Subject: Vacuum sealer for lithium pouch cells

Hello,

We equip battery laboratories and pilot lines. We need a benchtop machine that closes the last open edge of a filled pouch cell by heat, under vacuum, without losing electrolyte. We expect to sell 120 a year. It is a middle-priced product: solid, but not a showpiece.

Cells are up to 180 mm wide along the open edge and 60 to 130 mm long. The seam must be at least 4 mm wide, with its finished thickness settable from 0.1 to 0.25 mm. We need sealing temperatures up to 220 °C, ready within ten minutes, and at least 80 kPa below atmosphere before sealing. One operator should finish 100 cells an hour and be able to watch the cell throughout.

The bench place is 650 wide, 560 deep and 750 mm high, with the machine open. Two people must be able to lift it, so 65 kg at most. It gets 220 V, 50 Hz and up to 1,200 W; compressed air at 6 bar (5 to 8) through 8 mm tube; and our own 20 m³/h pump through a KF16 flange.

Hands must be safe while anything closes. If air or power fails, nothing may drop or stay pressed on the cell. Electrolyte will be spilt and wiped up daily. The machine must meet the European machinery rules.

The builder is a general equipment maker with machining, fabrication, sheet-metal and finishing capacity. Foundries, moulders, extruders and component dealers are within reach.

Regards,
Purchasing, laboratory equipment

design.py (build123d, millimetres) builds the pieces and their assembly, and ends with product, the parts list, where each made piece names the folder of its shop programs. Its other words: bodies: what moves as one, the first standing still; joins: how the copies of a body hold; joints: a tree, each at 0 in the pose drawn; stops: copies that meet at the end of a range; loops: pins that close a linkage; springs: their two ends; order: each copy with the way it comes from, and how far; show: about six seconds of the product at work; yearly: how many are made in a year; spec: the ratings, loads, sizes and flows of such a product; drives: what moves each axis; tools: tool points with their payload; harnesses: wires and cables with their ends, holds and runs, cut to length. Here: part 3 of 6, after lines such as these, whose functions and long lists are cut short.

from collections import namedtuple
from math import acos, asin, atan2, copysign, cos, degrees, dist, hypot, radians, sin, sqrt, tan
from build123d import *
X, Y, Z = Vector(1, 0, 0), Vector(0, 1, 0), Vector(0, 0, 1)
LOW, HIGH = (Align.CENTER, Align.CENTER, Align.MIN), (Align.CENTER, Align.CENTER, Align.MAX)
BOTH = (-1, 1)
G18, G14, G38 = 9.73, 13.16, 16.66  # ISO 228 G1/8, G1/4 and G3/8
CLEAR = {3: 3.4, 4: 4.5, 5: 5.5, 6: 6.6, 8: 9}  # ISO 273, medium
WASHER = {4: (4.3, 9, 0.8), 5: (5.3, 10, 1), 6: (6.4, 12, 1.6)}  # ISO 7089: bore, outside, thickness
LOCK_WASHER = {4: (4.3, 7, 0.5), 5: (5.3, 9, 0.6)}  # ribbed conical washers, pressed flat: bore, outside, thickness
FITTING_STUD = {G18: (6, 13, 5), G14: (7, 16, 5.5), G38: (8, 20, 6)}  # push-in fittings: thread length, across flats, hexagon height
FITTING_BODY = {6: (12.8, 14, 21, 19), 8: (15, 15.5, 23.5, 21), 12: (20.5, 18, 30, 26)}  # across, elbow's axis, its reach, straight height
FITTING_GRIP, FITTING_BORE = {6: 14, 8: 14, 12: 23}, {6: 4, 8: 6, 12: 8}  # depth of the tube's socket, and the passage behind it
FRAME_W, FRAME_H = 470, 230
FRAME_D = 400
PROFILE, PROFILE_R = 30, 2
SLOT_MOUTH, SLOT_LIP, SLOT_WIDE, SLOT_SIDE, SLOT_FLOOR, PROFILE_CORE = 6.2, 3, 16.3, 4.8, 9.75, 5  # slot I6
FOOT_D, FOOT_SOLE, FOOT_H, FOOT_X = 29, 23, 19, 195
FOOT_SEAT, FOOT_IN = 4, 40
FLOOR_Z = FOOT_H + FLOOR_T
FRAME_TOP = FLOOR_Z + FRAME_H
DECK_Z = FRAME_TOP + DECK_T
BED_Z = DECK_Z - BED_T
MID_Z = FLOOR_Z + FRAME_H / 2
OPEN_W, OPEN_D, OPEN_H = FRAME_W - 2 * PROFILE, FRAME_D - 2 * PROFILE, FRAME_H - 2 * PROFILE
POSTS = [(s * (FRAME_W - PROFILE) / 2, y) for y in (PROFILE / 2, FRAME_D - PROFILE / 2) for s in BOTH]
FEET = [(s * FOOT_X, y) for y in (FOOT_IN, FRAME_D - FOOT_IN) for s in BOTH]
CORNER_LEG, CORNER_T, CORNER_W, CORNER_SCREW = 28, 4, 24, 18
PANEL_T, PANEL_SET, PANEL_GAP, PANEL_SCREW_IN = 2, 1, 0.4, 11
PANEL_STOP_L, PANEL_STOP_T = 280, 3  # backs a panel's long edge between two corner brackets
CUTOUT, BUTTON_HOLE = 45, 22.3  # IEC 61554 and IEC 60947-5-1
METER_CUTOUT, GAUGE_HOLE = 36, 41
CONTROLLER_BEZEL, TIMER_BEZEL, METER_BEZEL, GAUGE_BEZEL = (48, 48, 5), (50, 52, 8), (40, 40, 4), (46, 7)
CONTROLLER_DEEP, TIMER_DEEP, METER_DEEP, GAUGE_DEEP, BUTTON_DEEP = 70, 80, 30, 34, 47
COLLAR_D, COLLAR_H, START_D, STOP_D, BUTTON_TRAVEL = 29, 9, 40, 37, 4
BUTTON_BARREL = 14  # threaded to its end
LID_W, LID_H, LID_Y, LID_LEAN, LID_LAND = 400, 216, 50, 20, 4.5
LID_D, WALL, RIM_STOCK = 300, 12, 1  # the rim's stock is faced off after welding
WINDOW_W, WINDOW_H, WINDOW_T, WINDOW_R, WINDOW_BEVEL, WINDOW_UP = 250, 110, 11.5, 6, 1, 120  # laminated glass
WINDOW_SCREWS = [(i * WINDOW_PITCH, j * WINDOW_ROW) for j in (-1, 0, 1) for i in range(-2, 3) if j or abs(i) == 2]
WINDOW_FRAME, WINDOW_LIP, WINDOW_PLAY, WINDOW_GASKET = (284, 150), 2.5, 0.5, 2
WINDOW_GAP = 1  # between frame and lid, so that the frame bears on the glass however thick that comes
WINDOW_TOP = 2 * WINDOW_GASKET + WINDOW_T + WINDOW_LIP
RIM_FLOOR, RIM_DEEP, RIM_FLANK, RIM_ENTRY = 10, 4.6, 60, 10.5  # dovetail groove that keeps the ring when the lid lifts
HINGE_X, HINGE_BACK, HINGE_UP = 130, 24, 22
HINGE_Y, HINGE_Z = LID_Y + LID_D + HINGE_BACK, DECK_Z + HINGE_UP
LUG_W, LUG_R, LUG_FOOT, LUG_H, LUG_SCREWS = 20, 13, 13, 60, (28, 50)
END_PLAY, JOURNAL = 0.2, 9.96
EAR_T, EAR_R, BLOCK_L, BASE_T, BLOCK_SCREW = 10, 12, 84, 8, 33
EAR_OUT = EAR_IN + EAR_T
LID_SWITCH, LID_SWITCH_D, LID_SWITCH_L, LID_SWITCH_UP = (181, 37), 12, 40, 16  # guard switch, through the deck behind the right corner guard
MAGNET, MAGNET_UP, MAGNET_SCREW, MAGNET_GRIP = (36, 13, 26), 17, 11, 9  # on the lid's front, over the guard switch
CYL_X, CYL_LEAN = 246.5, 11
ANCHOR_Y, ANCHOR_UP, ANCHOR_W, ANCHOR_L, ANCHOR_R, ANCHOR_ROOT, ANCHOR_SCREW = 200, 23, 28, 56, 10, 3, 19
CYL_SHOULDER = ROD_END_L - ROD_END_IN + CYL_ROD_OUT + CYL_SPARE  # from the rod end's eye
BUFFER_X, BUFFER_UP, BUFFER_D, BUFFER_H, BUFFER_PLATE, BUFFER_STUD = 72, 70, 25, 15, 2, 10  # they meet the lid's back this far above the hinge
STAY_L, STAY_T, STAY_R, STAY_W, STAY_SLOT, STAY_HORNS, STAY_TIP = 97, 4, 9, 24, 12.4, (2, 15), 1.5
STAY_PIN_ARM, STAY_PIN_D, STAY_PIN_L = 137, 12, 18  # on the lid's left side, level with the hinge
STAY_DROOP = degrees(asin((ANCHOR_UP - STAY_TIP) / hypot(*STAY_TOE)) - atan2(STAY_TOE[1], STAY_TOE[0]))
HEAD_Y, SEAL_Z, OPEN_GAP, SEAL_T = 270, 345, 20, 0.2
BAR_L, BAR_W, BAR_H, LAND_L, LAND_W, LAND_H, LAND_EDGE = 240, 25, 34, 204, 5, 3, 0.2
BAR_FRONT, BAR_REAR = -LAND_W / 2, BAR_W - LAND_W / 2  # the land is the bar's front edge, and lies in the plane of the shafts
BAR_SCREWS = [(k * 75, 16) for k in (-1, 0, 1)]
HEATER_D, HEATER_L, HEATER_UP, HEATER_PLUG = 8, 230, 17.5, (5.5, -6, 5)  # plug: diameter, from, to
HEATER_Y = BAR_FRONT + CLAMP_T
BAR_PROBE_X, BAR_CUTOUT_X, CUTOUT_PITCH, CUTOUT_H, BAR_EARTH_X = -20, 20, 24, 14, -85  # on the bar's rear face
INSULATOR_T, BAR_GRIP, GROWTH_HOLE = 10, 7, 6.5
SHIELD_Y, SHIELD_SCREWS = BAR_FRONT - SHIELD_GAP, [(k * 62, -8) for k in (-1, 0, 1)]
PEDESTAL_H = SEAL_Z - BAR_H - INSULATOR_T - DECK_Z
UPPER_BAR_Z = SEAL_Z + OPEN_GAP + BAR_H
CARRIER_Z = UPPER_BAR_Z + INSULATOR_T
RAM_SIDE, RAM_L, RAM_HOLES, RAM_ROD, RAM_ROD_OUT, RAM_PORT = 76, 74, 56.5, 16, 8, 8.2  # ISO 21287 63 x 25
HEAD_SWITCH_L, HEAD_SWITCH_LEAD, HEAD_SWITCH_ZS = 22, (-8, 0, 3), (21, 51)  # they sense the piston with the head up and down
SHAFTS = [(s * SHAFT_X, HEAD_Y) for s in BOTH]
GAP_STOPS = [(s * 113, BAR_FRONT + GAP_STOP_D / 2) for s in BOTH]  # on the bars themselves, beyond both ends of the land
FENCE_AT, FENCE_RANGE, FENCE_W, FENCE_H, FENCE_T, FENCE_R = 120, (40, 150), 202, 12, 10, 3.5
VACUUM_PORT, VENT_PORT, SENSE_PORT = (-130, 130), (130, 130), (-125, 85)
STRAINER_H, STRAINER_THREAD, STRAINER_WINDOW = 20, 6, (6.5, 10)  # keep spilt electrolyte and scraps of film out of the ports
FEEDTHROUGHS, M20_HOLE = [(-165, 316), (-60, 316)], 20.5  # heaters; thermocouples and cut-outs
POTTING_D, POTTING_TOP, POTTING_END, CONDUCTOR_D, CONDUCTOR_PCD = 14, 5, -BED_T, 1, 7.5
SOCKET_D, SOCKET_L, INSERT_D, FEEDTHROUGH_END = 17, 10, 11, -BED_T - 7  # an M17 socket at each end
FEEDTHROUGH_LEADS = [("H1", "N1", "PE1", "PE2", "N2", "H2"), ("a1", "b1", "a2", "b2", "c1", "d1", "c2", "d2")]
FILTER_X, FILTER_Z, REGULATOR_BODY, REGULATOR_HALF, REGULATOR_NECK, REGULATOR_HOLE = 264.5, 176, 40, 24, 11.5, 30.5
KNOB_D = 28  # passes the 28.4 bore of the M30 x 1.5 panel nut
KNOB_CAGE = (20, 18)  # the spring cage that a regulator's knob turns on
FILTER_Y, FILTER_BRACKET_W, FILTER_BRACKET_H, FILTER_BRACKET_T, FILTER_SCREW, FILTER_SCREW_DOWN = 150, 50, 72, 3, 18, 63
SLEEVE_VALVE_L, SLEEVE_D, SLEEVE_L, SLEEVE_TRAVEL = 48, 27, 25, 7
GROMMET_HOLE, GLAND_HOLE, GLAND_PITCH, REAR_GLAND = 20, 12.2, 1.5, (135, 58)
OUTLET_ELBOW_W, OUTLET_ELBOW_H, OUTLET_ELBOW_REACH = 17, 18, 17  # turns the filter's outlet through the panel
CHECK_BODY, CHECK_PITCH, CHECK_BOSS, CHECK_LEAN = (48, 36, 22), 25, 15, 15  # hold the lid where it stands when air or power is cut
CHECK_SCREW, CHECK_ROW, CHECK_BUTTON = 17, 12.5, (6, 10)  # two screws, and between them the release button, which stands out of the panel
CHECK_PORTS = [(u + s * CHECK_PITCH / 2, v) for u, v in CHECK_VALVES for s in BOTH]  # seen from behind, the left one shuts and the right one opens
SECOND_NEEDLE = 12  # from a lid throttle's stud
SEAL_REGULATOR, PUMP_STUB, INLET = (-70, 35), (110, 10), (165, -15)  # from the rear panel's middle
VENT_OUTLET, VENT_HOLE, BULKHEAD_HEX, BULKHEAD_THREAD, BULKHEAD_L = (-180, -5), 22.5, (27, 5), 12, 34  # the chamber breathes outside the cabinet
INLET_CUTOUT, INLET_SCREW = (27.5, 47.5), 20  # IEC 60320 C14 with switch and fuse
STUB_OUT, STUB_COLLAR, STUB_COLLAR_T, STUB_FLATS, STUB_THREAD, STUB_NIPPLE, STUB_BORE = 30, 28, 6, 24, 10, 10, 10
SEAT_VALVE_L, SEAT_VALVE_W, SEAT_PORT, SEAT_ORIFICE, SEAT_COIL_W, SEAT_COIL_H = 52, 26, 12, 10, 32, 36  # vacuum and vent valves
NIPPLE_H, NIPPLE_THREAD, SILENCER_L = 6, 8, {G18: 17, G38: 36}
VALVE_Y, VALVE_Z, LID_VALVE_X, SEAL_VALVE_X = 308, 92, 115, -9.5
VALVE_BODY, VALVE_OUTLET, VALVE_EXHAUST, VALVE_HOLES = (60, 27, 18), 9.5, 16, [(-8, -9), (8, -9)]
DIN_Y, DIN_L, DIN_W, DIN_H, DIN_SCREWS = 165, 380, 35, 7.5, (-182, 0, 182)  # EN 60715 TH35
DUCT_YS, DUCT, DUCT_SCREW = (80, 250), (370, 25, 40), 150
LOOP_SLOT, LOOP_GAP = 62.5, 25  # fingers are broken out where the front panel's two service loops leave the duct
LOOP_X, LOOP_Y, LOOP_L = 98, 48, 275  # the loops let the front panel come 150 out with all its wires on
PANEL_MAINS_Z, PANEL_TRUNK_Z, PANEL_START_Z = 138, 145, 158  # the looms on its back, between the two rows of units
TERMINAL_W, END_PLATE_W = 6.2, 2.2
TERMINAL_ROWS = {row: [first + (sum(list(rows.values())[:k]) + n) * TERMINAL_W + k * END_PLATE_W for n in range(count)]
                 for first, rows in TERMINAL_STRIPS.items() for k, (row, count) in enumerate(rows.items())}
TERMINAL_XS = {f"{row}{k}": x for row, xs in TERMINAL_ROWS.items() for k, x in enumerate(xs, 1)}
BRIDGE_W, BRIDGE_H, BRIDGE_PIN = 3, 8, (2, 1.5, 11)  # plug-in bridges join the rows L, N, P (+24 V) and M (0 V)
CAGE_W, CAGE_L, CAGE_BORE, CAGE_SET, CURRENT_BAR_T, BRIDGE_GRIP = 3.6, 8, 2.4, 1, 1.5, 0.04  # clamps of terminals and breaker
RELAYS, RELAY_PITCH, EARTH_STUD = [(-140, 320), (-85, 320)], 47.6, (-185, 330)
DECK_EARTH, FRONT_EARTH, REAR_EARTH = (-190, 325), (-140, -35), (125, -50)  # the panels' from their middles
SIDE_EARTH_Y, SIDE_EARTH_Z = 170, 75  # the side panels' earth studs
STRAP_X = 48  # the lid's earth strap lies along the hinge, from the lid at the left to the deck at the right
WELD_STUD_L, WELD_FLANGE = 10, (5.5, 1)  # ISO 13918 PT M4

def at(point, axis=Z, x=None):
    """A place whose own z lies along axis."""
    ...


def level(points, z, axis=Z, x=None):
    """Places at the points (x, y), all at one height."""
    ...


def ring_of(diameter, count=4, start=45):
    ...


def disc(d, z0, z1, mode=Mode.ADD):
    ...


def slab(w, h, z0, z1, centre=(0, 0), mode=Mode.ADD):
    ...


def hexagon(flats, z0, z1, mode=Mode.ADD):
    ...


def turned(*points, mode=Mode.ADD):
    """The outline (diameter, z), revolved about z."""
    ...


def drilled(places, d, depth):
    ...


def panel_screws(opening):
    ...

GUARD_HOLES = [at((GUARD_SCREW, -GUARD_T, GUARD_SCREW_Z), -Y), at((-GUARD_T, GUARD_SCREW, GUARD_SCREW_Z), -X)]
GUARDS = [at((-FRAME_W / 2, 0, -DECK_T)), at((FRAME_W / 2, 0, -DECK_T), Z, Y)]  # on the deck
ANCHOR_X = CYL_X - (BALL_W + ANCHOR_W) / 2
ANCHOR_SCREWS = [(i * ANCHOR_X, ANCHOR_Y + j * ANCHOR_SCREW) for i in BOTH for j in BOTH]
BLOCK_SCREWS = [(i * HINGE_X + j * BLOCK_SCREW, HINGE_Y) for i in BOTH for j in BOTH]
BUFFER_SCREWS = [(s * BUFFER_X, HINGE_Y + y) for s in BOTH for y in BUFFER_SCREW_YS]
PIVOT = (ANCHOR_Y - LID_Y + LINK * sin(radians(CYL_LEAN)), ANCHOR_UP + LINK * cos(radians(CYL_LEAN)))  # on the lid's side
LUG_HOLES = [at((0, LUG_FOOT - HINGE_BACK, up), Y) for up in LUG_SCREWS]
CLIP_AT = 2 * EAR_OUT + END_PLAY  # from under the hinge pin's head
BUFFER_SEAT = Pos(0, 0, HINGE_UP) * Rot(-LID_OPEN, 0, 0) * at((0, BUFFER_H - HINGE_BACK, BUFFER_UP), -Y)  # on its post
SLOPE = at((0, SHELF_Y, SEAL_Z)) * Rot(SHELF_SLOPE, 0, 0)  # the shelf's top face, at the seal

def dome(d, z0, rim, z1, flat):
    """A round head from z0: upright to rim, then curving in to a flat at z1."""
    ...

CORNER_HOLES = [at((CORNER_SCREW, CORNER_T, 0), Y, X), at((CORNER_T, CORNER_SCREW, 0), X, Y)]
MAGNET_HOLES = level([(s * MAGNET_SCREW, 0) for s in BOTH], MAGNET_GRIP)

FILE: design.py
def make_thermal_cutout():
    """Its leads are cemented into the ceramic cap, so that no contact lies open."""
    with BuildPart() as cutout:
        with BuildSketch():
            SlotOverall(32, 8)
            Circle(8.1)
        extrude(amount=0.8)
        disc(15, 0.8, CUTOUT_H)
        drilled(level([(s * CUTOUT_PITCH / 2, 0) for s in BOTH], 0.8), CLEAR[3], 0.8)
    return cutout.part


FEEDTHROUGH_MOUTHS = {"chamber": at((0, 0, POTTING_TOP + SOCKET_L)), "cabinet": at((0, 0, FEEDTHROUGH_END - SOCKET_L), -Z)}


def make_feedthrough():
    """A potted connector that takes a plug at each end; its flange seats on the deck at z = 0, over an O-ring."""
    top, end = (mouth.position.Z for mouth in FEEDTHROUGH_MOUTHS.values())
    with BuildPart() as shell:
        turned((POTTING_D, top), (SOCKET_D, top), (SOCKET_D, POTTING_TOP), (29, POTTING_TOP), (29, 0), (27, 0), (27, 1.5), (21.6, 1.5), (21.6, 0), (20, 0),
               (20, FEEDTHROUGH_END), (SOCKET_D, FEEDTHROUGH_END), (SOCKET_D, end), (POTTING_D, end))
    return shell.part


def make_feedthrough_potting(names):
    """The seal, and at each end an insert in which the contacts lie out of a finger's reach."""
    top, end = (mouth.position.Z for mouth in FEEDTHROUGH_MOUTHS.values())
    with BuildPart() as potting:
        disc(POTTING_D, POTTING_END, POTTING_TOP)
        disc(INSERT_D, end, top)
        drilled(level(ring_of(CONDUCTOR_PCD, len(names)), top), CONDUCTOR_D, top - end)
    return potting.part


def make_feedthrough_conductor():
    """A solid contact from plug to plug."""
    with BuildPart() as conductor:
        disc(CONDUCTOR_D, POTTING_END, POTTING_TOP)
    return conductor.part


# ================================================================ instruments: the panel's face is z = 0, the operator at +z
def pawls(cutout, mode):
    """Two teeth of a clamping frame, or their notches in the case."""
    side = cutout / 2 - 0.2
    with BuildSketch(Plane.YZ, mode=Mode.PRIVATE) as teeth:
        Polygon((side, -PANEL_T - 7), (side - 0.5, -PANEL_T - 10), (side, -PANEL_T - 10), align=None)
        mirror(about=Plane.YZ)
    extrude(teeth.sketch, amount=4, both=True, mode=mode)


def instrument_case(bezel, cutout, deep):
    with BuildSketch(mode=Mode.PRIVATE) as front:
        RectangleRounded(*bezel[:2], 1.5)
    extrude(front.sketch, amount=bezel[2])
    slab(cutout - 0.4, cutout - 0.4, -deep, 0)
    pawls(cutout, Mode.SUBTRACT)


def terminal_columns(deep, rows):
    """Two columns of screw terminals in an instrument's back."""
    drilled(level([(s * 15, (k - (rows - 1) / 2) * 7) for s in BOTH for k in range(rows)], -deep, -Z), 4, 8)


CONTROLLER_GLASS, CONTROLLER_PAD = (44, 30, (0, 7)), (42, 8, (0, -13.5))  # width, height, middle
TIMER_GLASS, TIMER_PAD = (44, 19, (0, 11.5)), (37, 20, (0, -8.5))
METER_GLASS = (25, 19, (0, 2.5))


def make_inlay(inlay, face):
    """A display's glass, let 1 mm into its bezel."""
    with BuildPart() as glass:
        slab(*inlay[:2], face - 1, face, inlay[2])
    return glass.part


def recess(inlay, face):
    slab(*inlay[:2], face - 1, face, inlay[2], Mode.SUBTRACT)


def make_controller():
    with BuildPart() as case:
        instrument_case(CONTROLLER_BEZEL, CUTOUT, CONTROLLER_DEEP)
        recess(CONTROLLER_GLASS, CONTROLLER_BEZEL[2])
        recess(CONTROLLER_PAD, CONTROLLER_BEZEL[2])
        terminal_columns(CONTROLLER_DEEP, 6)
    return case.part


def make_controller_keys():
    width, height, centre = CONTROLLER_PAD
    face = CONTROLLER_BEZEL[2]
    with BuildPart() as keys:
        slab(width, height, face - 1, face - 0.3, centre)
        with Locations(centre), GridLocations(8.3, 0, 5, 1):
            disc(6.5, face - 1, face + 0.7)
    return keys.part


def make_timer():
    with BuildPart() as case:
        instrument_case(TIMER_BEZEL, CUTOUT, TIMER_DEEP)
        recess(TIMER_GLASS, TIMER_BEZEL[2])
        recess(TIMER_PAD, TIMER_BEZEL[2])
        with BuildSketch(Plane.XY.offset(TIMER_BEZEL[2])):  # raised rim
            RectangleRounded(*TIMER_BEZEL[:2], 1.5)
            Rectangle(45, 45, mode=Mode.SUBTRACT)
        extrude(amount=3)
        terminal_columns(TIMER_DEEP, 4)
    return case.part


TIMER_WHEELS = [(6.2 * k, TIMER_PAD[2][1]) for k in range(-2, 3)]


def make_timer_switch():
    """Five decade switches, each with a key above and below its wheel."""
    face = TIMER_BEZEL[2]
    with BuildPart() as block:
        slab(*TIMER_PAD[:2], face - 1, face + 2, TIMER_PAD[2])
        slab(30, 5, face - 1, face, TIMER_PAD[2], Mode.SUBTRACT)
        for x, y in TIMER_WHEELS:
            slab(3, 5, face, face + 2, (x, y), Mode.SUBTRACT)
            for s in BOTH:
                slab(4, 2.5, face + 2, face + 3, (x, y + s * 6.5))
    return block.part


def make_timer_wheels():
    face = TIMER_BEZEL[2]
    with BuildPart() as wheels:
        slab(30, 5, face - 1, face, TIMER_PAD[2])
        for centre in TIMER_WHEELS:
            slab(3, 5, face, face + 1.6, centre)
    return wheels.part


def make_vacuum_meter():
    face = METER_BEZEL[2] + 1.5
    with BuildPart() as case:
        instrument_case(METER_BEZEL, METER_CUTOUT, METER_DEEP)
        slab(31, 31, 0, face)
        recess(METER_GLASS, face)
        with BuildSketch(Plane.XY.offset(face)):
            with Locations((0, -11.5)), GridLocations(9, 0, 3, 1):
                SlotOverall(7, 3.2)
        extrude(amount=0.8)
        drilled([at((0, 0, -METER_DEEP), -Z)], G18, 8)
    return case.part


def make_panel_clamp(cutout):
    """The frame that is pushed over an instrument's body against the panel's back."""
    with BuildPart() as clamp:
        slab(cutout + 5, cutout + 5, -PANEL_T - 10, -PANEL_T)
        slab(cutout - 0.4, cutout - 0.4, -PANEL_T - 10, -PANEL_T, mode=Mode.SUBTRACT)
        pawls(cutout, Mode.ADD)
    return clamp.part


DIAL_D = 37


def make_gauge():
    d, face = GAUGE_BEZEL
    with BuildPart() as case:
        turned((0, 1), (DIAL_D, 1), (DIAL_D, face), (d - 4, face), (d, face - 3), (d, 0), (GAUGE_HOLE - 0.5, 0), (GAUGE_HOLE - 0.5, -22), (0, -22))
        hexagon(14, -GAUGE_DEEP, -22)
        drilled([at((0, 0, -GAUGE_DEEP), -Z)], G18, 8)
    return case.part


def make_gauge_dial():
    with BuildPart() as dial:
        disc(DIAL_D, 1, 2)
        disc(2, 2, 4)  # the needle's arbor
        with BuildSketch(Plane.XY.offset(2)):
            with PolarLocations(15, 11, -45, 270, endpoint=True):
                Rectangle(4, 0.6)
            with PolarLocations(16, 10, -31.5, 243, endpoint=True):
                Rectangle(2, 0.4)
        extrude(amount=-0.3, mode=Mode.SUBTRACT)
        drilled(level([(s * 3.5, -11.5) for s in BOTH], 2), 2.4, 1)
    return dial.part


def make_gauge_needle():
    with BuildPart() as needle:
        disc(4.5, 2, 4)
        with BuildSketch(Plane.XY.offset(3)):
            Polygon((-9, -1.3), (15, -0.3), (15, 0.3), (-9, 1.3), align=None, rotation=225)
        extrude(amount=0.5)
        disc(2, 2, 4, Mode.SUBTRACT)
    return needle.part


def make_gauge_lens():
    with BuildPart() as lens:
        disc(DIAL_D, GAUGE_BEZEL[1] - 1.5, GAUGE_BEZEL[1] - 0.5)
    return lens.part


def make_button_body():
    with BuildPart() as body:
        turned((0, -BUTTON_BARREL), (22, -BUTTON_BARREL), (22, 0), (COLLAR_D, 0), (COLLAR_D, COLLAR_H - 1), (COLLAR_D - 2, COLLAR_H), (24, COLLAR_H), (24, 2), (12, 2), (12, -10), (0, -10))
    return body.part


def plunger():
    turned((0, COLLAR_H), (23.8, COLLAR_H), (23.8, 2 + BUTTON_TRAVEL), (11.8, 2 + BUTTON_TRAVEL), (11.8, BUTTON_TRAVEL - 10), (0, BUTTON_TRAVEL - 10))


def make_mushroom(d, height):
    skirt = COLLAR_H + BUTTON_TRAVEL
    with BuildPart() as head:
        plunger()
        disc(23.8, COLLAR_H, skirt)
        dome(d, skirt, height - 4, height, 0.6 * d)
        disc(0.5 * d, height - 0.4, height, Mode.SUBTRACT)
    return head.part


def make_power_lens():
    with BuildPart() as lens:
        plunger()
        dome(23.8, COLLAR_H, COLLAR_H + 0.5, COLLAR_H + 1.5, 16)
    return lens.part


def make_contact_block():
    with BuildPart() as block:
        slab(30, 38, -20, -9)
        disc(22, -BUTTON_BARREL, -9, Mode.SUBTRACT)
        slab(20, 38, -BUTTON_DEEP, -20)
        drilled(level([(i * 5, j * 13) for i in BOTH for j in BOTH], -BUTTON_DEEP, -Z), 4, 8)
    return block.part


INLET_DEEP, INLET_POLES = 24, {"L": (7, -15.5), "PE": (0, -11.5), "N": (-7, -15.5)}


def make_mains_inlet():
    with BuildPart() as inlet:
        with BuildSketch():
            RectangleRounded(31, 51.5, 2)
            SlotOverall(50, 12)
        extrude(amount=3)
        slab(INLET_CUTOUT[0] - 0.4, INLET_CUTOUT[1] - 0.4, -INLET_DEEP, 0)
        slab(19, 13, 3, 6, (0, 15))  # rocker
        slab(24, 9, 3, 4, (0, 1.5))  # fuse drawer
        slab(24.5, 16.5, -14, 3, (0, -13.5), Mode.SUBTRACT)
        for centre in INLET_POLES.values():
            slab(2, 4, -14, -1, centre)  # pin
            slab(0.8, 4.8, -INLET_DEEP - 8, -INLET_DEEP, centre)  # tab
        drilled(level([(s * INLET_SCREW, 0) for s in BOTH], 3), CLEAR[3], 3)
    return inlet.part


# ================================================================ air and vacuum units; a fitting seats on z = 0, its thread toward -z
def fitting_stud(thread):
    length, flats, height = FITTING_STUD[thread]
    disc(thread, -length, 0)
    hexagon(flats, 0, height)


def tube_sockets(mouths, tube, length):
    """Push-in sockets with their release collars, from each mouth back over length."""
    across = FITTING_BODY[tube][0]
    with Locations(*mouths):
        disc(across, -length, -2.5)
        disc(tube + 2.5, -2.5, -1.2)
        disc(across - 1, -1.2, 0)
    drilled(mouths, tube, FITTING_GRIP[tube])
    drilled(mouths, FITTING_BORE[tube], length)


def elbow_mouth(tube, side=1):
    _, height, reach, _ = FITTING_BODY[tube]
    return at((side * reach, 0, height), X * side)


def straight_mouth(tube):
    return at((0, 0, FITTING_BODY[tube][3]))


def make_elbow(thread, tube, sides=(1,)):
    """An elbow whose tube comes from +x; with both sides, a branch tee."""
    across, height, reach, _ = FITTING_BODY[tube]
    with BuildPart() as elbow:
        fitting_stud(thread)
        dome(across + 0.2, 2, height + across / 2 - 2, height + across / 2 + 0.2, across / 2)
        tube_sockets([elbow_mouth(tube, side) for side in sides], tube, reach)
        disc(FITTING_BORE[tube] + 0.2, -FITTING_STUD[thread][0], height + tube / 2 - 0.5, Mode.SUBTRACT)
    return elbow.part


def make_straight(thread, tube):
    with BuildPart() as fitting:
        fitting_stud(thread)
        tube_sockets([straight_mouth(tube)], tube, FITTING_BODY[tube][3] - FITTING_STUD[thread][2])
        disc(FITTING_BORE[tube], -FITTING_STUD[thread][0], FITTING_STUD[thread][2], Mode.SUBTRACT)
    return fitting.part


OUTLET_ELBOW_PORT = at((OUTLET_ELBOW_REACH, 0, OUTLET_ELBOW_H), X)


def make_outlet_elbow():
    """G1/4 male at z = 0, G1/4 female toward +x."""
    half = OUTLET_ELBOW_W / 2
    with BuildPart() as elbow:
        disc(G14, -FITTING_STUD[G14][0], 0)
        dome(OUTLET_ELBOW_W + 0.2, 0, OUTLET_ELBOW_H + half - 2, OUTLET_ELBOW_H + half + 0.2, half)
        with Locations(OUTLET_ELBOW_PORT):
            disc(OUTLET_ELBOW_W, -OUTLET_ELBOW_REACH, 0)
        drilled([OUTLET_ELBOW_PORT], G14, 9)
        drilled([OUTLET_ELBOW_PORT], 7, OUTLET_ELBOW_REACH)
        disc(8, -FITTING_STUD[G14][0], OUTLET_ELBOW_H + 4, Mode.SUBTRACT)
    return elbow.part


FORK_MOUTHS = [at((s * 6.5, 0, 34)) for s in BOTH]


def make_fork():
    """A Y fitting, G1/8 to two 6 mm tubes."""
    with BuildPart() as fork:
        fitting_stud(G18)
        disc(12, 5, 11)
        with BuildSketch(Plane.XY.offset(11)):
            SlotOverall(26.4, 13.4)
        extrude(amount=8)
        tube_sockets(FORK_MOUTHS, 6, 19)
        slab(18, 4.6, 13, 17, mode=Mode.SUBTRACT)
        disc(4.2, -FITTING_STUD[G18][0], 13, Mode.SUBTRACT)
    return fork.part


CHECK_OUTLETS, CHECK_INLETS = (level([(s * CHECK_PITCH / 2, 0) for s in BOTH], z, axis) for z, axis in ((-PANEL_T, -Z), (CHECK_BODY[2], Z)))
CHECK_FIXINGS = level([(s * CHECK_SCREW, CHECK_ROW) for s in BOTH], 0, -Z)


def make_check_valve():
    """A check in each of a cylinder's lines, which the other line's pressure opens: with the lid valve centred, both sides keep their air.
    The outlets' bosses and the release button pass through the panel, behind z = 0."""
    width, height, depth = CHECK_BODY
    with BuildPart() as valve:
        with BuildSketch():
            RectangleRounded(width, height, 3)
        extrude(amount=depth)
        with Locations(*[at((s * CHECK_PITCH / 2, height / 2, depth / 2), Y) for s in BOTH]):
            disc(15, 0, 3)  # poppet caps
        with Locations((0, CHECK_ROW)):
            disc(CHECK_BUTTON[0], -PANEL_T - CHECK_BUTTON[1], 0)  # latches in, and vents both sides through their throttles, for service
        with Locations(*CHECK_OUTLETS):
            disc(CHECK_BOSS, -PANEL_T, 0)
        drilled(CHECK_OUTLETS + CHECK_INLETS, G18, 7.5)
        drilled(CHECK_INLETS, 4, depth)
        drilled(CHECK_FIXINGS, 4, 10)
    return valve.part


def make_strainer(thread):
    """A cage for gauze, whose windows begin above its hexagon."""
    (_, flats, height), (wide, high) = FITTING_STUD[thread], STRAINER_WINDOW
    with BuildPart() as strainer:
        disc(thread, -STRAINER_THREAD, 0)
        hexagon(flats, 0, height)
        disc(flats - 1, height, STRAINER_H)
        disc(round(0.6 * thread), -STRAINER_THREAD, STRAINER_H - 2, Mode.SUBTRACT)
        with PolarLocations(0, 2, angular_range=180):
            slab(flats, wide * thread / G38, STRAINER_H - 2 - high, STRAINER_H - 2, mode=Mode.SUBTRACT)
    return strainer.part


BULKHEAD_MOUTH = at((0, 0, -BULKHEAD_L), -Z)


def make_vent_bulkhead():
    """G3/8 female outside the panel, M22 x 1.5 through it, a 12 mm tube inside."""
    flats, height = BULKHEAD_HEX
    with BuildPart() as bulkhead:
        hexagon(flats, 0, height)
        disc(22, -BULKHEAD_THREAD, 0)
        tube_sockets([BULKHEAD_MOUTH], 12, BULKHEAD_L)
        drilled([at((0, 0, height))], G38, 10)
    return bulkhead.part


def make_nipple():
    with BuildPart() as nipple:
        hexagon(19, 0, NIPPLE_H)
        disc(G38, -NIPPLE_THREAD, NIPPLE_H + NIPPLE_THREAD)
        disc(SEAT_ORIFICE, -NIPPLE_THREAD, NIPPLE_H + NIPPLE_THREAD, Mode.SUBTRACT)
    return nipple.part


def throttle_needle(z, x=0):
    """A needle and its lock nut, standing on z."""
    with BuildPart(mode=Mode.PRIVATE) as needle:
        hexagon(7, 0, 3)
        disc(4, 3, 9)
    add(Pos(x, 0, z) * needle.part)


def make_silencer(thread, throttle=False):
    (length, flats, height), top = FITTING_STUD[thread], SILENCER_L[thread]
    with BuildPart() as silencer:
        fitting_stud(thread)
        turned((0, height), (flats - 2, height), (flats - 4, top), (0, top))
        if throttle:
            throttle_needle(top)
        disc(flats - 8, -length, top - 3, Mode.SUBTRACT)
    return silencer.part


def make_lid_throttle():
    """An elbow between check valve and cylinder. One needle meters the air that comes back; the other meters it in, so that an empty cylinder can't leap."""
    elbow, (across, height, *_) = make_elbow(G18, 6), FITTING_BODY[6]
    top = height + across / 2
    with BuildPart() as throttle:
        add(elbow)
        throttle_needle(top)
        with Locations((SECOND_NEEDLE, 0)):
            disc(9, top - 3, top + 1)
        throttle_needle(top + 1, SECOND_NEEDLE)
    return throttle.part


REGULATOR_PORTS = [at((s * REGULATOR_BODY / 2, 0, 0), X * s) for s in BOTH]  # inlet, outlet
BOWL_SEAT = at((0, 0, -REGULATOR_HALF), -Z)
REGULATOR_GAUGE_PORT = at((0, REGULATOR_BODY / 2, 0), Y, -Z)


def make_regulator(gauge_port=False):
    """Air passes along x through the origin; the neck for the panel nut points to +z."""
    with BuildPart() as body:
        with BuildSketch():
            RectangleRounded(REGULATOR_BODY, REGULATOR_BODY, 7)
        extrude(amount=REGULATOR_HALF, both=True)
        disc(30, REGULATOR_HALF, REGULATOR_HALF + REGULATOR_NECK)
        disc(KNOB_CAGE[0], REGULATOR_HALF, REGULATOR_HALF + REGULATOR_NECK + KNOB_CAGE[1])
        drilled(REGULATOR_PORTS, G14, 10)
        drilled(REGULATOR_PORTS, 6, REGULATOR_BODY / 2)
        if gauge_port:
            drilled([REGULATOR_GAUGE_PORT], G18, 8)
            drilled([REGULATOR_GAUGE_PORT], 3, REGULATOR_BODY / 2)
        else:
            drilled([BOWL_SEAT], 30, 7)
            drilled([BOWL_SEAT], 8, 15)
    return body.part


def ribbed(d, z0, z1, ribs):
    with BuildSketch(Plane.XY.offset(z0), mode=Mode.PRIVATE) as outline:
        Circle(d / 2)
        with PolarLocations(d / 2 + 0.6, ribs):
            Circle(1.3, mode=Mode.SUBTRACT)
    extrude(outline.sketch, amount=z1 - z0)


def make_regulator_knob():
    with BuildPart() as knob:
        ribbed(KNOB_D, 0, 24, 16)
        dome(KNOB_D - 1.6, 24, 24.5, 26, 22)
        disc(KNOB_CAGE[0] + 0.2, 0, KNOB_CAGE[1], Mode.SUBTRACT)
    return knob.part

def make_regulator_nut():
    with BuildPart() as nut:
        ribbed(40, 0, 8, 12)
        disc(30, 0, 8, Mode.SUBTRACT)
    return nut.part


BOWL_D, BOWL_L = 31, 53


def make_filter_bowl():
    with BuildPart() as bowl:
        disc(BOWL_D, -BOWL_L, 0)
        fillet(bowl.edges().sort_by(Axis.Z)[0], 5)
        disc(30, 0, 6)
        turned((0, 6), (26, 6), (26, 5 - BOWL_L), (20, 3 - BOWL_L), (8, 3 - BOWL_L), (8, -BOWL_L), (0, -BOWL_L), mode=Mode.SUBTRACT)
    return bowl.part


def make_filter_element():
    with BuildPart() as element:
        turned((0, 14), (8, 14), (8, 7), (18, 7), (16, -15), (20, -17), (20, -18), (0, -18))
    return element.part


def make_filter_drain():
    with BuildPart() as drain:
        turned((0, 6), (8, 6), (8, 0), (13, 0), (13, -4), (8, -11), (4.5, -11), (4.5, -19), (3, -20), (0, -20))
    return drain.part


def make_sleeve_valve():
    """The core of the hand slide valve: G1/4 male at z = 0, G1/4 female at its far end."""
    with BuildPart() as core:
        disc(G14, -8, 0)
        hexagon(19, 0, 6)
        disc(16, 6, SLEEVE_VALVE_L)
        hexagon(19, 6 + SLEEVE_L + SLEEVE_TRAVEL, SLEEVE_VALVE_L)
        disc(7, -8, SLEEVE_VALVE_L, Mode.SUBTRACT)
        drilled([at((0, 0, SLEEVE_VALVE_L))], G14, 9)
    return core.part


def make_valve_sleeve():
    with BuildPart() as sleeve:
        disc(SLEEVE_D, 6, 6 + SLEEVE_L)
        chamfer(sleeve.edges().filter_by(GeomType.CIRCLE), 1.5)
        disc(16.1, 6, 6 + SLEEVE_L, Mode.SUBTRACT)
    return sleeve.part


VALVE_OUTLETS = [at((s * VALVE_OUTLET, VALVE_BODY[1] / 2, VALVE_BODY[2] / 2), Y, Z) for s in BOTH]
VALVE_EXHAUSTS = [at((s * VALVE_EXHAUST, -VALVE_BODY[1] / 2, VALVE_BODY[2] / 2), -Y, Z) for s in BOTH]
VALVE_SUPPLY = at((0, -VALVE_BODY[1] / 2, VALVE_BODY[2] / 2), -Y, Z)
COIL_X = 55


def make_spool_valve():
    """The mounting face is z = 0, the spool runs along x; outlets at +y, supply and exhausts at -y."""
    with BuildPart() as valve:
        Box(*VALVE_BODY, align=LOW)
        drilled([*VALVE_OUTLETS, *VALVE_EXHAUSTS, VALVE_SUPPLY], G18, 8)
        drilled(level(VALVE_HOLES, VALVE_BODY[2]), 3.3, VALVE_BODY[2])
    return valve.part


def make_valve_coil():
    """Pilot block, coil and its nut; the origin is the middle of the valve's spool."""
    with BuildPart() as coil:
        slab(12, 24, -8.5, 8.5, (VALVE_BODY[0] / 2 + 6, 0))
        slab(26, 26, -8.5, 8.5, (COIL_X, 0))
        with Locations(at((COIL_X + 13, 0, 0), X)):
            Cylinder(6, 8, align=LOW)
    return coil.part


SEAT_PORTS = [at((0, 0, 0), -Z), at((0, 0, SEAT_VALVE_L))]
SEAT_COIL = at((SEAT_VALVE_W / 2, 0, SEAT_VALVE_L / 2), X)


def make_seat_valve():
    """A direct-acting 2/2 valve; gas passes along z from 0, the coil stands toward +x."""
    with BuildPart() as valve:
        slab(SEAT_VALVE_W, SEAT_VALVE_W, 0, SEAT_VALVE_L)
        drilled(SEAT_PORTS, G38, SEAT_PORT)
        drilled(SEAT_PORTS, SEAT_ORIFICE, SEAT_VALVE_L / 2)
    return valve.part


def make_seat_coil():
    with BuildPart() as coil:
        with BuildSketch():
            RectangleRounded(SEAT_COIL_W, SEAT_COIL_W, 6)
        extrude(amount=SEAT_COIL_H)
        hexagon(13, SEAT_COIL_H, SEAT_COIL_H + 5)
    return coil.part


# ================================================================ switchgear; the mounting rail's face is z = 0 and it runs along x
def make_din_rail():
    half = [(13.5, -DIN_H), (13.5, -1), (DIN_W / 2, -1), (DIN_W / 2, 0), (12.5, 0), (12.5, 1 - DIN_H)]
    with BuildPart() as rail:
        with BuildSketch(Plane.YZ):
            Polygon(*half, *[(-u, v) for u, v in half[::-1]], align=None)
        extrude(amount=DIN_L / 2, both=True)
        drilled(level([(x, 0) for x in DIN_SCREWS], 1 - DIN_H), CLEAR[4], 1)
    return rail.part


# Length lies across the rail; the front stands up between two shoulders, each with a row of clamps.
RailUnit = namedtuple("RailUnit", "width length height front shoulder clamps pitch", defaults=(0, 0))
BREAKER, SUPPLY, PLC = RailUnit(35.6, 85, 68, 45, 44, 2, 17.8), RailUnit(32, 90, 95, 70, 85, 3, 6), RailUnit(60, 90, 75, 54, 58, 11, 5.08)
CONTACTOR, AUXILIARY = RailUnit(45, 58, 57, DIN_W, 45, 5, 8.8), RailUnit(27, 40, 33, 22, 26, 2, 8.8)
OUTER_TIER, INNER_TIER = RailUnit(TERMINAL_W, 63.5, 23, 47.5, 22, 1), RailUnit(TERMINAL_W, 47.5, 42, 31.5, 40, 1)  # a terminal's two pairs of clamps
END_STOP = RailUnit(8, 44, 28, 24, 20)
SAFETY_TIERS = RailUnit(22.5, 99, 76, 83, 75, 4, 5), RailUnit(22.5, 83, 114, 67, 95, 4, 5)  # the case of the safety relay and of the two-hand relay
CLAMP_DOWN, CLAMP_SCREW_DOWN = 12, 5  # from a unit's shoulder to its wire entries and its screws' heads
CLAW, CLAW_TOP, CLAW_END = 0.6, -1, -4  # the claws catch under the rail's flanges


def make_din_unit(*tiers):
    width = tiers[0].width
    with BuildPart() as unit:
        for tier in tiers:
            slab(width, tier.length, CLAW_END, tier.shoulder)
            slab(width, tier.front, tier.shoulder, tier.height)
        slab(width, DIN_W, CLAW_TOP, 0, mode=Mode.SUBTRACT)
        slab(width, DIN_W - 2 * CLAW, CLAW_END, CLAW_TOP, mode=Mode.SUBTRACT)
        for tier in tiers:
            row = [(k - (tier.clamps - 1) / 2) * tier.pitch for k in range(tier.clamps)]
            for s in BOTH if row else ():
                drilled([at((x, s * tier.length / 2, tier.shoulder - CLAMP_DOWN), Y * s) for x in row], CAGE_W, CAGE_SET + CAGE_L)
                drilled(level([(x, s * (tier.length + tier.front) / 4) for x in row], tier.shoulder), 3.4, CLAMP_SCREW_DOWN)
    return unit.part


def make_current_bar(*tiers, socket=False, feet=False):
    """The metal from a pole's front clamps to its rear ones; a socket takes a bridge's pin, feet bear on the mounting rail."""
    sole, span = (tier.shoulder - CLAMP_DOWN - CAGE_BORE - CURRENT_BAR_T for tier in (tiers[0], tiers[-1]))
    with BuildPart() as bar:
        slab(CAGE_W, tiers[-1].length - 2 * CAGE_SET, span, span + CURRENT_BAR_T)
        for s in BOTH:
            for tier in tiers[::-1]:
                reach = tier.length / 2 - CAGE_SET
                slab(CAGE_W, CAGE_L, sole, tier.shoulder - CLAMP_SCREW_DOWN, (0, s * (reach - CAGE_L / 2)))
                drilled([at((0, s * reach, tier.shoulder - CLAMP_DOWN), Y * s)], CAGE_BORE, CAGE_L)
            if feet:
                slab(CAGE_W, 4, 0, sole, (0, s * (DIN_W / 2 - 2)))
        if socket:
            slab(BRIDGE_PIN[0], BRIDGE_PIN[1] - BRIDGE_GRIP, span, span + CURRENT_BAR_T, mode=Mode.SUBTRACT)
    return bar.part


BREAKER_POLES = [Pos(s * BREAKER.pitch / 2, 0) for s in BOTH]


def make_breaker():
    case, pole = make_din_unit(BREAKER), make_current_bar(BREAKER)
    with BuildPart() as breaker:
        add(case)
        with Locations(*BREAKER_POLES):
            add(pole, mode=Mode.SUBTRACT)
            slab(8, 12, BREAKER.height, BREAKER.height + 5)
        slab(BREAKER.width - 4, 5, BREAKER.height + 4, BREAKER.height + 9, (0, 5))  # the toggles' common bar
    return breaker.part


def make_contactor():
    """Four poles and, at the right, the coil's clamps. The auxiliary block catches in two grooves of its front."""
    case, top = make_din_unit(CONTACTOR), CONTACTOR.height
    with BuildPart() as contactor:
        add(case)
        for s in BOTH:
            slab(AUXILIARY.width, CLAW, top + CLAW_END, top + CLAW_TOP, (0, s * (CONTACTOR.front - CLAW) / 2), Mode.SUBTRACT)
    return contactor.part


def make_terminal(feet=False):
    """A rail terminal's housing, with a shaft in its front where a bridge's pin reaches the current bar."""
    case, bar, top = make_din_unit(OUTER_TIER, INNER_TIER), make_current_bar(OUTER_TIER, INNER_TIER, feet=feet), INNER_TIER.height
    with BuildPart() as terminal:
        add(case)
        add(bar, mode=Mode.SUBTRACT)
        slab(TERMINAL_W, BRIDGE_W + 0.2, top - BRIDGE_H, top, mode=Mode.SUBTRACT)
        slab(*BRIDGE_PIN[:2], top - BRIDGE_H - BRIDGE_PIN[2], top, mode=Mode.SUBTRACT)
    return terminal.part


def make_end_plate():
    return make_din_unit(*[tier._replace(width=END_PLATE_W, clamps=0) for tier in (OUTER_TIER, INNER_TIER)])


def make_bridge(row):
    """An insulated comb for a row of terminals; the origin lies on its back, over the first pin."""
    poles = len(TERMINAL_ROWS[row])
    with BuildPart() as bridge:
        with Locations(((poles - 1) * TERMINAL_W / 2, 0)):
            slab(poles * TERMINAL_W - 1.4, BRIDGE_W, -BRIDGE_H, 0)
            with GridLocations(TERMINAL_W, 0, poles, 1):
                slab(*BRIDGE_PIN[:2], -BRIDGE_H - BRIDGE_PIN[2], -BRIDGE_H)
    return bridge.part


def make_relay():
    """Solid-state relay; mains terminals at -x, control terminals at +x."""
    with BuildPart() as relay:
        slab(60, 45, 0, 23)
        for s in BOTH:
            slab(13, 11, 3, 23, (s * 24.5, 0), Mode.SUBTRACT)
        drilled(level([(s * RELAY_PITCH / 2, 0) for s in BOTH], 3), CLEAR[4], 3)
        drilled([at((i * 30, j * 12.7, 15), X * i) for i in BOTH for j in BOTH], 4, 9)
        drilled(level([(i * 24, j * 12.7) for i in BOTH for j in BOTH], 23), 7, 3)
    return relay.part


def make_duct():
    length, width, height = DUCT
    with BuildPart() as duct:
        slab(length, width, 0, height)
        slab(length, width + 1, height - 1.5, height)  # beads for the cover
        slab(length, width - 3, 2, height, mode=Mode.SUBTRACT)
        with GridLocations(12.5, 0, 29, 1):
            slab(7, width + 1, 10, height, mode=Mode.SUBTRACT)
        for s in BOTH:
            slab(LOOP_GAP, width, 10, height, (s * LOOP_SLOT, -width / 2), Mode.SUBTRACT)
        drilled(level([(s * DUCT_SCREW, 0) for s in BOTH], 2), CLEAR[4], 2)
    return duct.part


def make_duct_cover():
    length, width, _ = DUCT
    with BuildPart() as cover:
        slab(length, width + 3, -3, 1.2)
        slab(length, width + 1, -1.5, 0, mode=Mode.SUBTRACT)
        slab(length, width, -3, -1.5, mode=Mode.SUBTRACT)
    return cover.part


# ================================================================ where each copy stands
def on(places, *within):
    """The places within, on each of places in turn."""
    return [place * inner for place in places for inner in within]


def up(z):
    return Pos(0, 0, z)


def way_of(place, own=Z):
    """One of a place's own directions, as it lies in the machine."""
    return [round(v, 6) + 0.0 for v in (place * Pos(own)).position - place.position]


def point_of(place):
    return [round(v, 3) + 0.0 for v in place.position]


# The frame's four openings, seen from outside: front, right, rear, left.
FACES = [(at((0, 0, MID_Z), -Y, X), OPEN_W), (at((FRAME_W / 2, FRAME_D / 2, MID_Z), X, Y), OPEN_D),
         (at((0, FRAME_D, MID_Z), Y, -X), OPEN_W), (at((-FRAME_W / 2, FRAME_D / 2, MID_Z), -X, -Y), OPEN_D)]
FRONT, RIGHT, REAR, LEFT = (face * up(-PANEL_SET) for face, _ in FACES)
CROSS_FACES, SIDE_FACES = [face for face, _ in FACES[::2]], [face for face, _ in FACES[1::2]]
RAILS = [at((0, s * (OPEN_H + PROFILE) / 2, -PROFILE / 2), X, Y) for s in BOTH]
CORNERS = [face * Location((i * opening / 2, j * OPEN_H / 2, -PROFILE / 2), (0, 0, 90 * k))
           for face, opening in FACES for k, (i, j) in enumerate(((-1, -1), (1, -1), (1, 1), (-1, 1)))]

LID_FACE = at((0, LID_Y, DECK_Z + LID_LAND)) * Rot(90 - LID_LEAN, 0, 0)
WINDOW = LID_FACE * Pos(0, WINDOW_UP)
HINGES = level([(s * HINGE_X, HINGE_Y) for s in BOTH], HINGE_Z)
HINGE_PINS = [hinge * at((s * EAR_OUT, 0, 0), X * s, -Y) for hinge, s in zip(HINGES, BOTH)]
PIVOT_STUDS = [at((s * LID_W / 2, LID_Y + PIVOT[0], DECK_Z + PIVOT[1]), X * s) for s in BOTH]
CYL_AXIS = Vector(0, sin(radians(CYL_LEAN)), cos(radians(CYL_LEAN)))
EYES = [at((s * CYL_X, ANCHOR_Y, DECK_Z + ANCHOR_UP), CYL_AXIS, X * s) for s in BOTH]
CYLINDERS = on(EYES, up(CYL_SHOULDER))
ELBOW_SWING = (25, 6)  # the lower and upper tubes leave this far behind the cylinder's axis
LID_THROTTLES = [REAR * Pos(u, v) * Rot(0, 0, 90 - copysign(CHECK_LEAN, u)) for u, v in CHECK_PORTS]
CHECK_FEEDS = on([REAR], *level(CHECK_PORTS, -PANEL_T - CHECK_BODY[2], -Z, Y))
GLAND = REAR * Pos(REAR_GLAND)
GUARD_SWITCH, GUARD_MAGNET = Pos(*LID_SWITCH, DECK_Z), LID_FACE * Pos(LID_SWITCH[0], MAGNET_UP)
BUFFER_POSTS = level([(s * BUFFER_X, HINGE_Y) for s in BOTH], DECK_Z)
STAY = at((ANCHOR_W / 2 - ANCHOR_X, ANCHOR_Y, DECK_Z + ANCHOR_UP), X, -Y)
STAY_PIN = at((-LID_W / 2, HINGE_Y - STAY_PIN_ARM, HINGE_Z), -X)

HEAD = Pos(0, HEAD_Y, 0)
HEATER_ZS = (SEAL_Z - BAR_H + HEATER_UP, UPPER_BAR_Z - HEATER_UP)
GUIDES = [at((*shaft, BED_Z), Z, X * s) for shaft, s in zip(SHAFTS, BOTH)]  # their nipples face the side panels
RAM = at((0, HEAD_Y, BED_Z), -Z)
HEAD_SWITCHES = [RAM * at((0, RAM_SIDE / 2, z), Y, -Z * s) for z, s in zip(HEAD_SWITCH_ZS, BOTH)]
HEATERS = [at((-HEATER_L / 2, HEAD_Y + HEATER_Y, z), -X) for z in HEATER_ZS]
HEATER_CLAMPS = [at((0, HEAD_Y + HEATER_Y, z), -Y, -X * s) for z, s in zip(HEATER_ZS, BOTH)]
HEAT_SHIELD = Pos(0, HEAD_Y + SHIELD_Y, DECK_Z + PEDESTAL_H)
SHAFT_GLANDS = level(SHAFTS, DECK_Z)
GAP_SHIMS = on([HEAD], *level(GAP_STOPS, SEAL_Z - LAND_H))
FENCE = SLOPE * Pos(0, -FENCE_AT)


def behind_bars(*xs, off=0.0):
    """Places on the rear faces of the lower and the upper bar."""
    return [at((x, HEAD_Y + BAR_REAR + off, z), Y) for z in HEATER_ZS for x in xs]


FILTER = at((FILTER_X, FILTER_Y, FILTER_Z), Z, Y)
SLEEVE_VALVE = at((FILTER_X, FILTER_Y - REGULATOR_BODY / 2, FILTER_Z), -Y, -Z)
OUTLET_ELBOW = FILTER * REGULATOR_PORTS[1]
REGULATOR = REAR * Pos(*SEAL_REGULATOR, -PANEL_T - REGULATOR_HALF)
VACUUM_VALVE = REAR * at((*PUMP_STUB, -STUB_THREAD), -Z, -X)
VENT_VALVE = at((*VENT_PORT, BED_Z - NIPPLE_H), -Z)
VENT_BULKHEAD = REAR * Pos(VENT_OUTLET)
LID_VALVE, SEAL_VALVE = (at((x, VALVE_Y, VALVE_Z), Y, -X) for x in (LID_VALVE_X, SEAL_VALVE_X))
DIN_RAIL = at((0, DIN_Y, FLOOR_Z + DIN_H))
EARTH_ROW, OTHER_ROWS = ([x for label, x in TERMINAL_XS.items() if ("PE" in label) == earth] for earth in (True, False))
POTTINGS = level(FEEDTHROUGHS, DECK_Z)
CONDUCTORS = [on([potting], *level(ring_of(CONDUCTOR_PCD, len(names)), 0)) for potting, names in zip(POTTINGS, FEEDTHROUGH_LEADS)]
PANEL_STUDS = [FRONT * at((*FRONT_EARTH, -PANEL_T), -Z), REAR * at((*REAR_EARTH, -PANEL_T), -Z),
               *[at((s * (FRAME_W / 2 - PANEL_SET - PANEL_T), SIDE_EARTH_Y, SIDE_EARTH_Z), -X * s) for s in BOTH]]
LUG_GAP = 1  # a ring terminal, under the lock washer of its screw or nut
LUG_STACK = {d: LUG_GAP + washer[2] for d, washer in LOCK_WASHER.items()}
LUG_SEATS = {"Bar earth screw": behind_bars(BAR_EARTH_X),
             "Strap screw": [at((-STRAP_X, LID_Y + LID_D, HINGE_Z), Y), at((STRAP_X, HINGE_Y, DECK_Z))],
             "Deck earth screw": level([DECK_EARTH], BED_Z, -Z),
             "Panel earth nut": on(PANEL_STUDS, up(WELD_FLANGE[1] + WASHER[4][2]))}
EARTH_NUT_H = 4.7
EARTH_NUTS = [Pos(*EARTH_STUD, FLOOR_Z + k * (EARTH_NUT_H + LUG_STACK[5])) for k in range(3)]
BAR_SEATS = [at((x, HEAD_Y + y, z), axis) for z, axis in ((DECK_Z + PEDESTAL_H - BAR_GRIP, -Z), (CARRIER_Z + BAR_GRIP, Z)) for x, y in BAR_SCREWS]

TIE_BASES = {  # for each tie, the copy that its base sticks to and its place; the run lies along its y
    "gauge right": ("Deck-1", at((70, 235, BED_Z), -Z)),
    "gauge middle": ("Deck-1", at((0, 193, BED_Z), -Z, Y)),
    "probes rear": ("Deck-1", at((-50, 235, BED_Z), -Z)),
    "probes front": ("Deck-1", at((-35, 125, BED_Z), -Z)),
    "air rear": ("Deck-1", at((100, 295, BED_Z), -Z)),
    "switches rear": ("Deck-1", at((25, 155, BED_Z), -Z)),
    "switches front": ("Deck-1", at((105, 88, BED_Z), -Z, Y)),
    "feeds left": ("Deck-1", at((-52, 360, FRAME_TOP), -Z, Y)),
    "feeds right": ("Seal regulator-1", REGULATOR * at((0, 0, -REGULATOR_HALF), -Z, Y)),
    "reed outside": ("Deck-1", at((-186, 389, DECK_Z), Z, Y)),
    "reed inside": ("Vacuum valve-1", VACUUM_VALVE * at((-SEAT_VALVE_W / 2, 0, SEAT_VALVE_L / 2), -X, Z)),
    "reed bracket": ("Valve bracket-1", at((-32, VALVE_Y - PANEL_T, 91), -Y, Z)),
    "reed low": ("Valve bracket-1", at((12.5, VALVE_Y - PANEL_T, 70), -Y)),
    "trunk front": ("Panel stop-5", at(((FRAME_W - PROFILE) / 2, 115, FLOOR_Z + PROFILE + PANEL_STOP_T))),
    "trunk rear": ("Panel stop-5", at(((FRAME_W - PROFILE) / 2, 215, FLOOR_Z + PROFILE + PANEL_STOP_T))),
    "mains": ("Side rail-3", at((-OPEN_W / 2, 278, FLOOR_Z + PROFILE / 2), X, Z)),
    "earth left": ("Side rail-3", at((-OPEN_W / 2, 104, FLOOR_Z + PROFILE / 2), X, Z)),
    "earth right": ("Side rail-1", at((OPEN_W / 2, 104, FLOOR_Z + PROFILE / 2), -X, Z)),
    "control loop": ("Floor plate-1", at((LOOP_X, LOOP_Y, FLOOR_Z), Z, Y)),
    "mains loop": ("Floor plate-1", at((-LOOP_X, LOOP_Y, FLOOR_Z), Z, Y)),
    **{name: ("Front panel-1", at((x, PANEL_SET + PANEL_T, z), Y, Z)) for name, x, z in (
        ("control panel", LOOP_X, PANEL_TRUNK_Z), ("control middle", 55, PANEL_TRUNK_Z),
        ("control left", -112, PANEL_START_Z), ("mains panel", -LOOP_X, PANEL_MAINS_Z))},
}


def on_front(*points):
    return on([FRONT], *level(points, 0))


def on_rail(*xs):
    return [DIN_RAIL * Pos(x, 0) for x in xs]


def on_rows(*rows):
    """On the front of each row's first terminal."""
    return on(on_rail(*[TERMINAL_ROWS[row][0] for row in rows]), up(INNER_TIER.height))


PLACES = {
    # cabinet
    "Floor plate": [up(FLOOR_Z)],
    "Foot": level(FEET, FOOT_H),
    "Foot screw": level(FEET, FOOT_H - FOOT_SEAT, -Z),
    "Post": level(POSTS, FLOOR_Z),
    "Floor washer": level(POSTS, FOOT_H, -Z),
    "Floor screw": level(POSTS, FOOT_H - WASHER[6][2], -Z),
    "Cross rail": on(CROSS_FACES, *RAILS),
    "Side rail": on(SIDE_FACES, *RAILS),
    "Corner bracket": CORNERS,
    "Slot nut": on(on(CORNERS, *CORNER_HOLES), up(-CORNER_T - SLOT_LIP)),
    "Frame screw": on(CORNERS, *CORNER_HOLES),
    "Post strip": [face * at((s * (opening + PROFILE) / 2, 0, 0), Y, -X) for face, opening in FACES for s in BOTH],
    "Cross strip": on(on(CROSS_FACES, *RAILS), Pos(0, PROFILE / 2)),
    "Side strip": on(on(SIDE_FACES, *RAILS), Pos(0, PROFILE / 2)),
    "Panel stop": on(CROSS_FACES + SIDE_FACES, *[at((0, s * OPEN_H / 2, -PROFILE / 2), X, Z * s) for s in BOTH]),
    "Front panel": [FRONT],
    "Right panel": [RIGHT],
    "Rear panel": [REAR],
    "Left panel": [LEFT],
    "Panel screw": [face * screw for face, opening in FACES for screw in level(panel_screws(opening), -PANEL_SET)],
    "Deck": [up(DECK_Z)],
    "Deck screw": level(POSTS, DECK_Z - 6.5),
    "Corner guard": on([up(DECK_Z)], *GUARDS),
    "Guard screw": on(on([up(DECK_Z)], *GUARDS), *GUARD_HOLES),
    "Rim seal": [Pos(0, LID_Y + LID_D / 2, DECK_Z - RIM_DEEP / 2)],
    # lid
    "Lid rim": [Pos(0, LID_Y, DECK_Z)],
    "Lid front": [LID_FACE],
    "Lid top": [Pos(0, LID_Y, DECK_Z + LID_H)],
    "Lid back": [at((0, LID_Y + LID_D, DECK_Z), Y, -X)],
    "Lid left": [at((-LID_W / 2, LID_Y, DECK_Z), -X, -Y)],
    "Lid right": [at((LID_W / 2, LID_Y, DECK_Z), X, Y)],
    "Window gasket": on([WINDOW], up(0), up(WINDOW_GASKET + WINDOW_T)),
    "Window": [WINDOW * up(WINDOW_GASKET)],
    "Window frame": [WINDOW * up(WINDOW_GAP)],
    "Window washer": on([WINDOW], *level(WINDOW_SCREWS, WINDOW_TOP)),
    "Window screw": on([WINDOW], *level(WINDOW_SCREWS, WINDOW_TOP + 1)),
    "Hinge lug": HINGES,
    "Lug screw": on(HINGES, *LUG_HOLES),
    "Hinge bush": on(HINGES, *[at((s * LUG_W / 2, 0, 0), X * s) for s in BOTH]),
    "Hinge block": HINGES,
    "Block screw": level(BLOCK_SCREWS + ANCHOR_SCREWS, DECK_Z + BASE_T),
    "Hinge pin": HINGE_PINS,
    "Hinge clip": on(HINGE_PINS, up(-CLIP_AT - 1.05)),
    "Guard switch": [GUARD_SWITCH],
    "Guard switch magnet": [GUARD_MAGNET],
    "Guard switch screw": on([GUARD_MAGNET], *MAGNET_HOLES),
    "Guard switch nut": [GUARD_SWITCH],
    "Buffer post": BUFFER_POSTS,
    "Buffer post screw": level(BUFFER_SCREWS, DECK_Z + BASE_T),
    "Buffer": on(BUFFER_POSTS, BUFFER_SEAT),
    "Buffer plate": on(BUFFER_POSTS, BUFFER_SEAT),
    "Lid stay": [STAY * Rot(0, 0, STAY_DROOP) * at((0, 0, STAY_T + END_PLAY / 2), -Z)],
    "Stay screw": [STAY],
    "Stay pin": [STAY_PIN],
    "Stay pin screw": [STAY_PIN * up(STAY_PIN_L)],
    # lid cylinders
    "Pivot stud": PIVOT_STUDS,
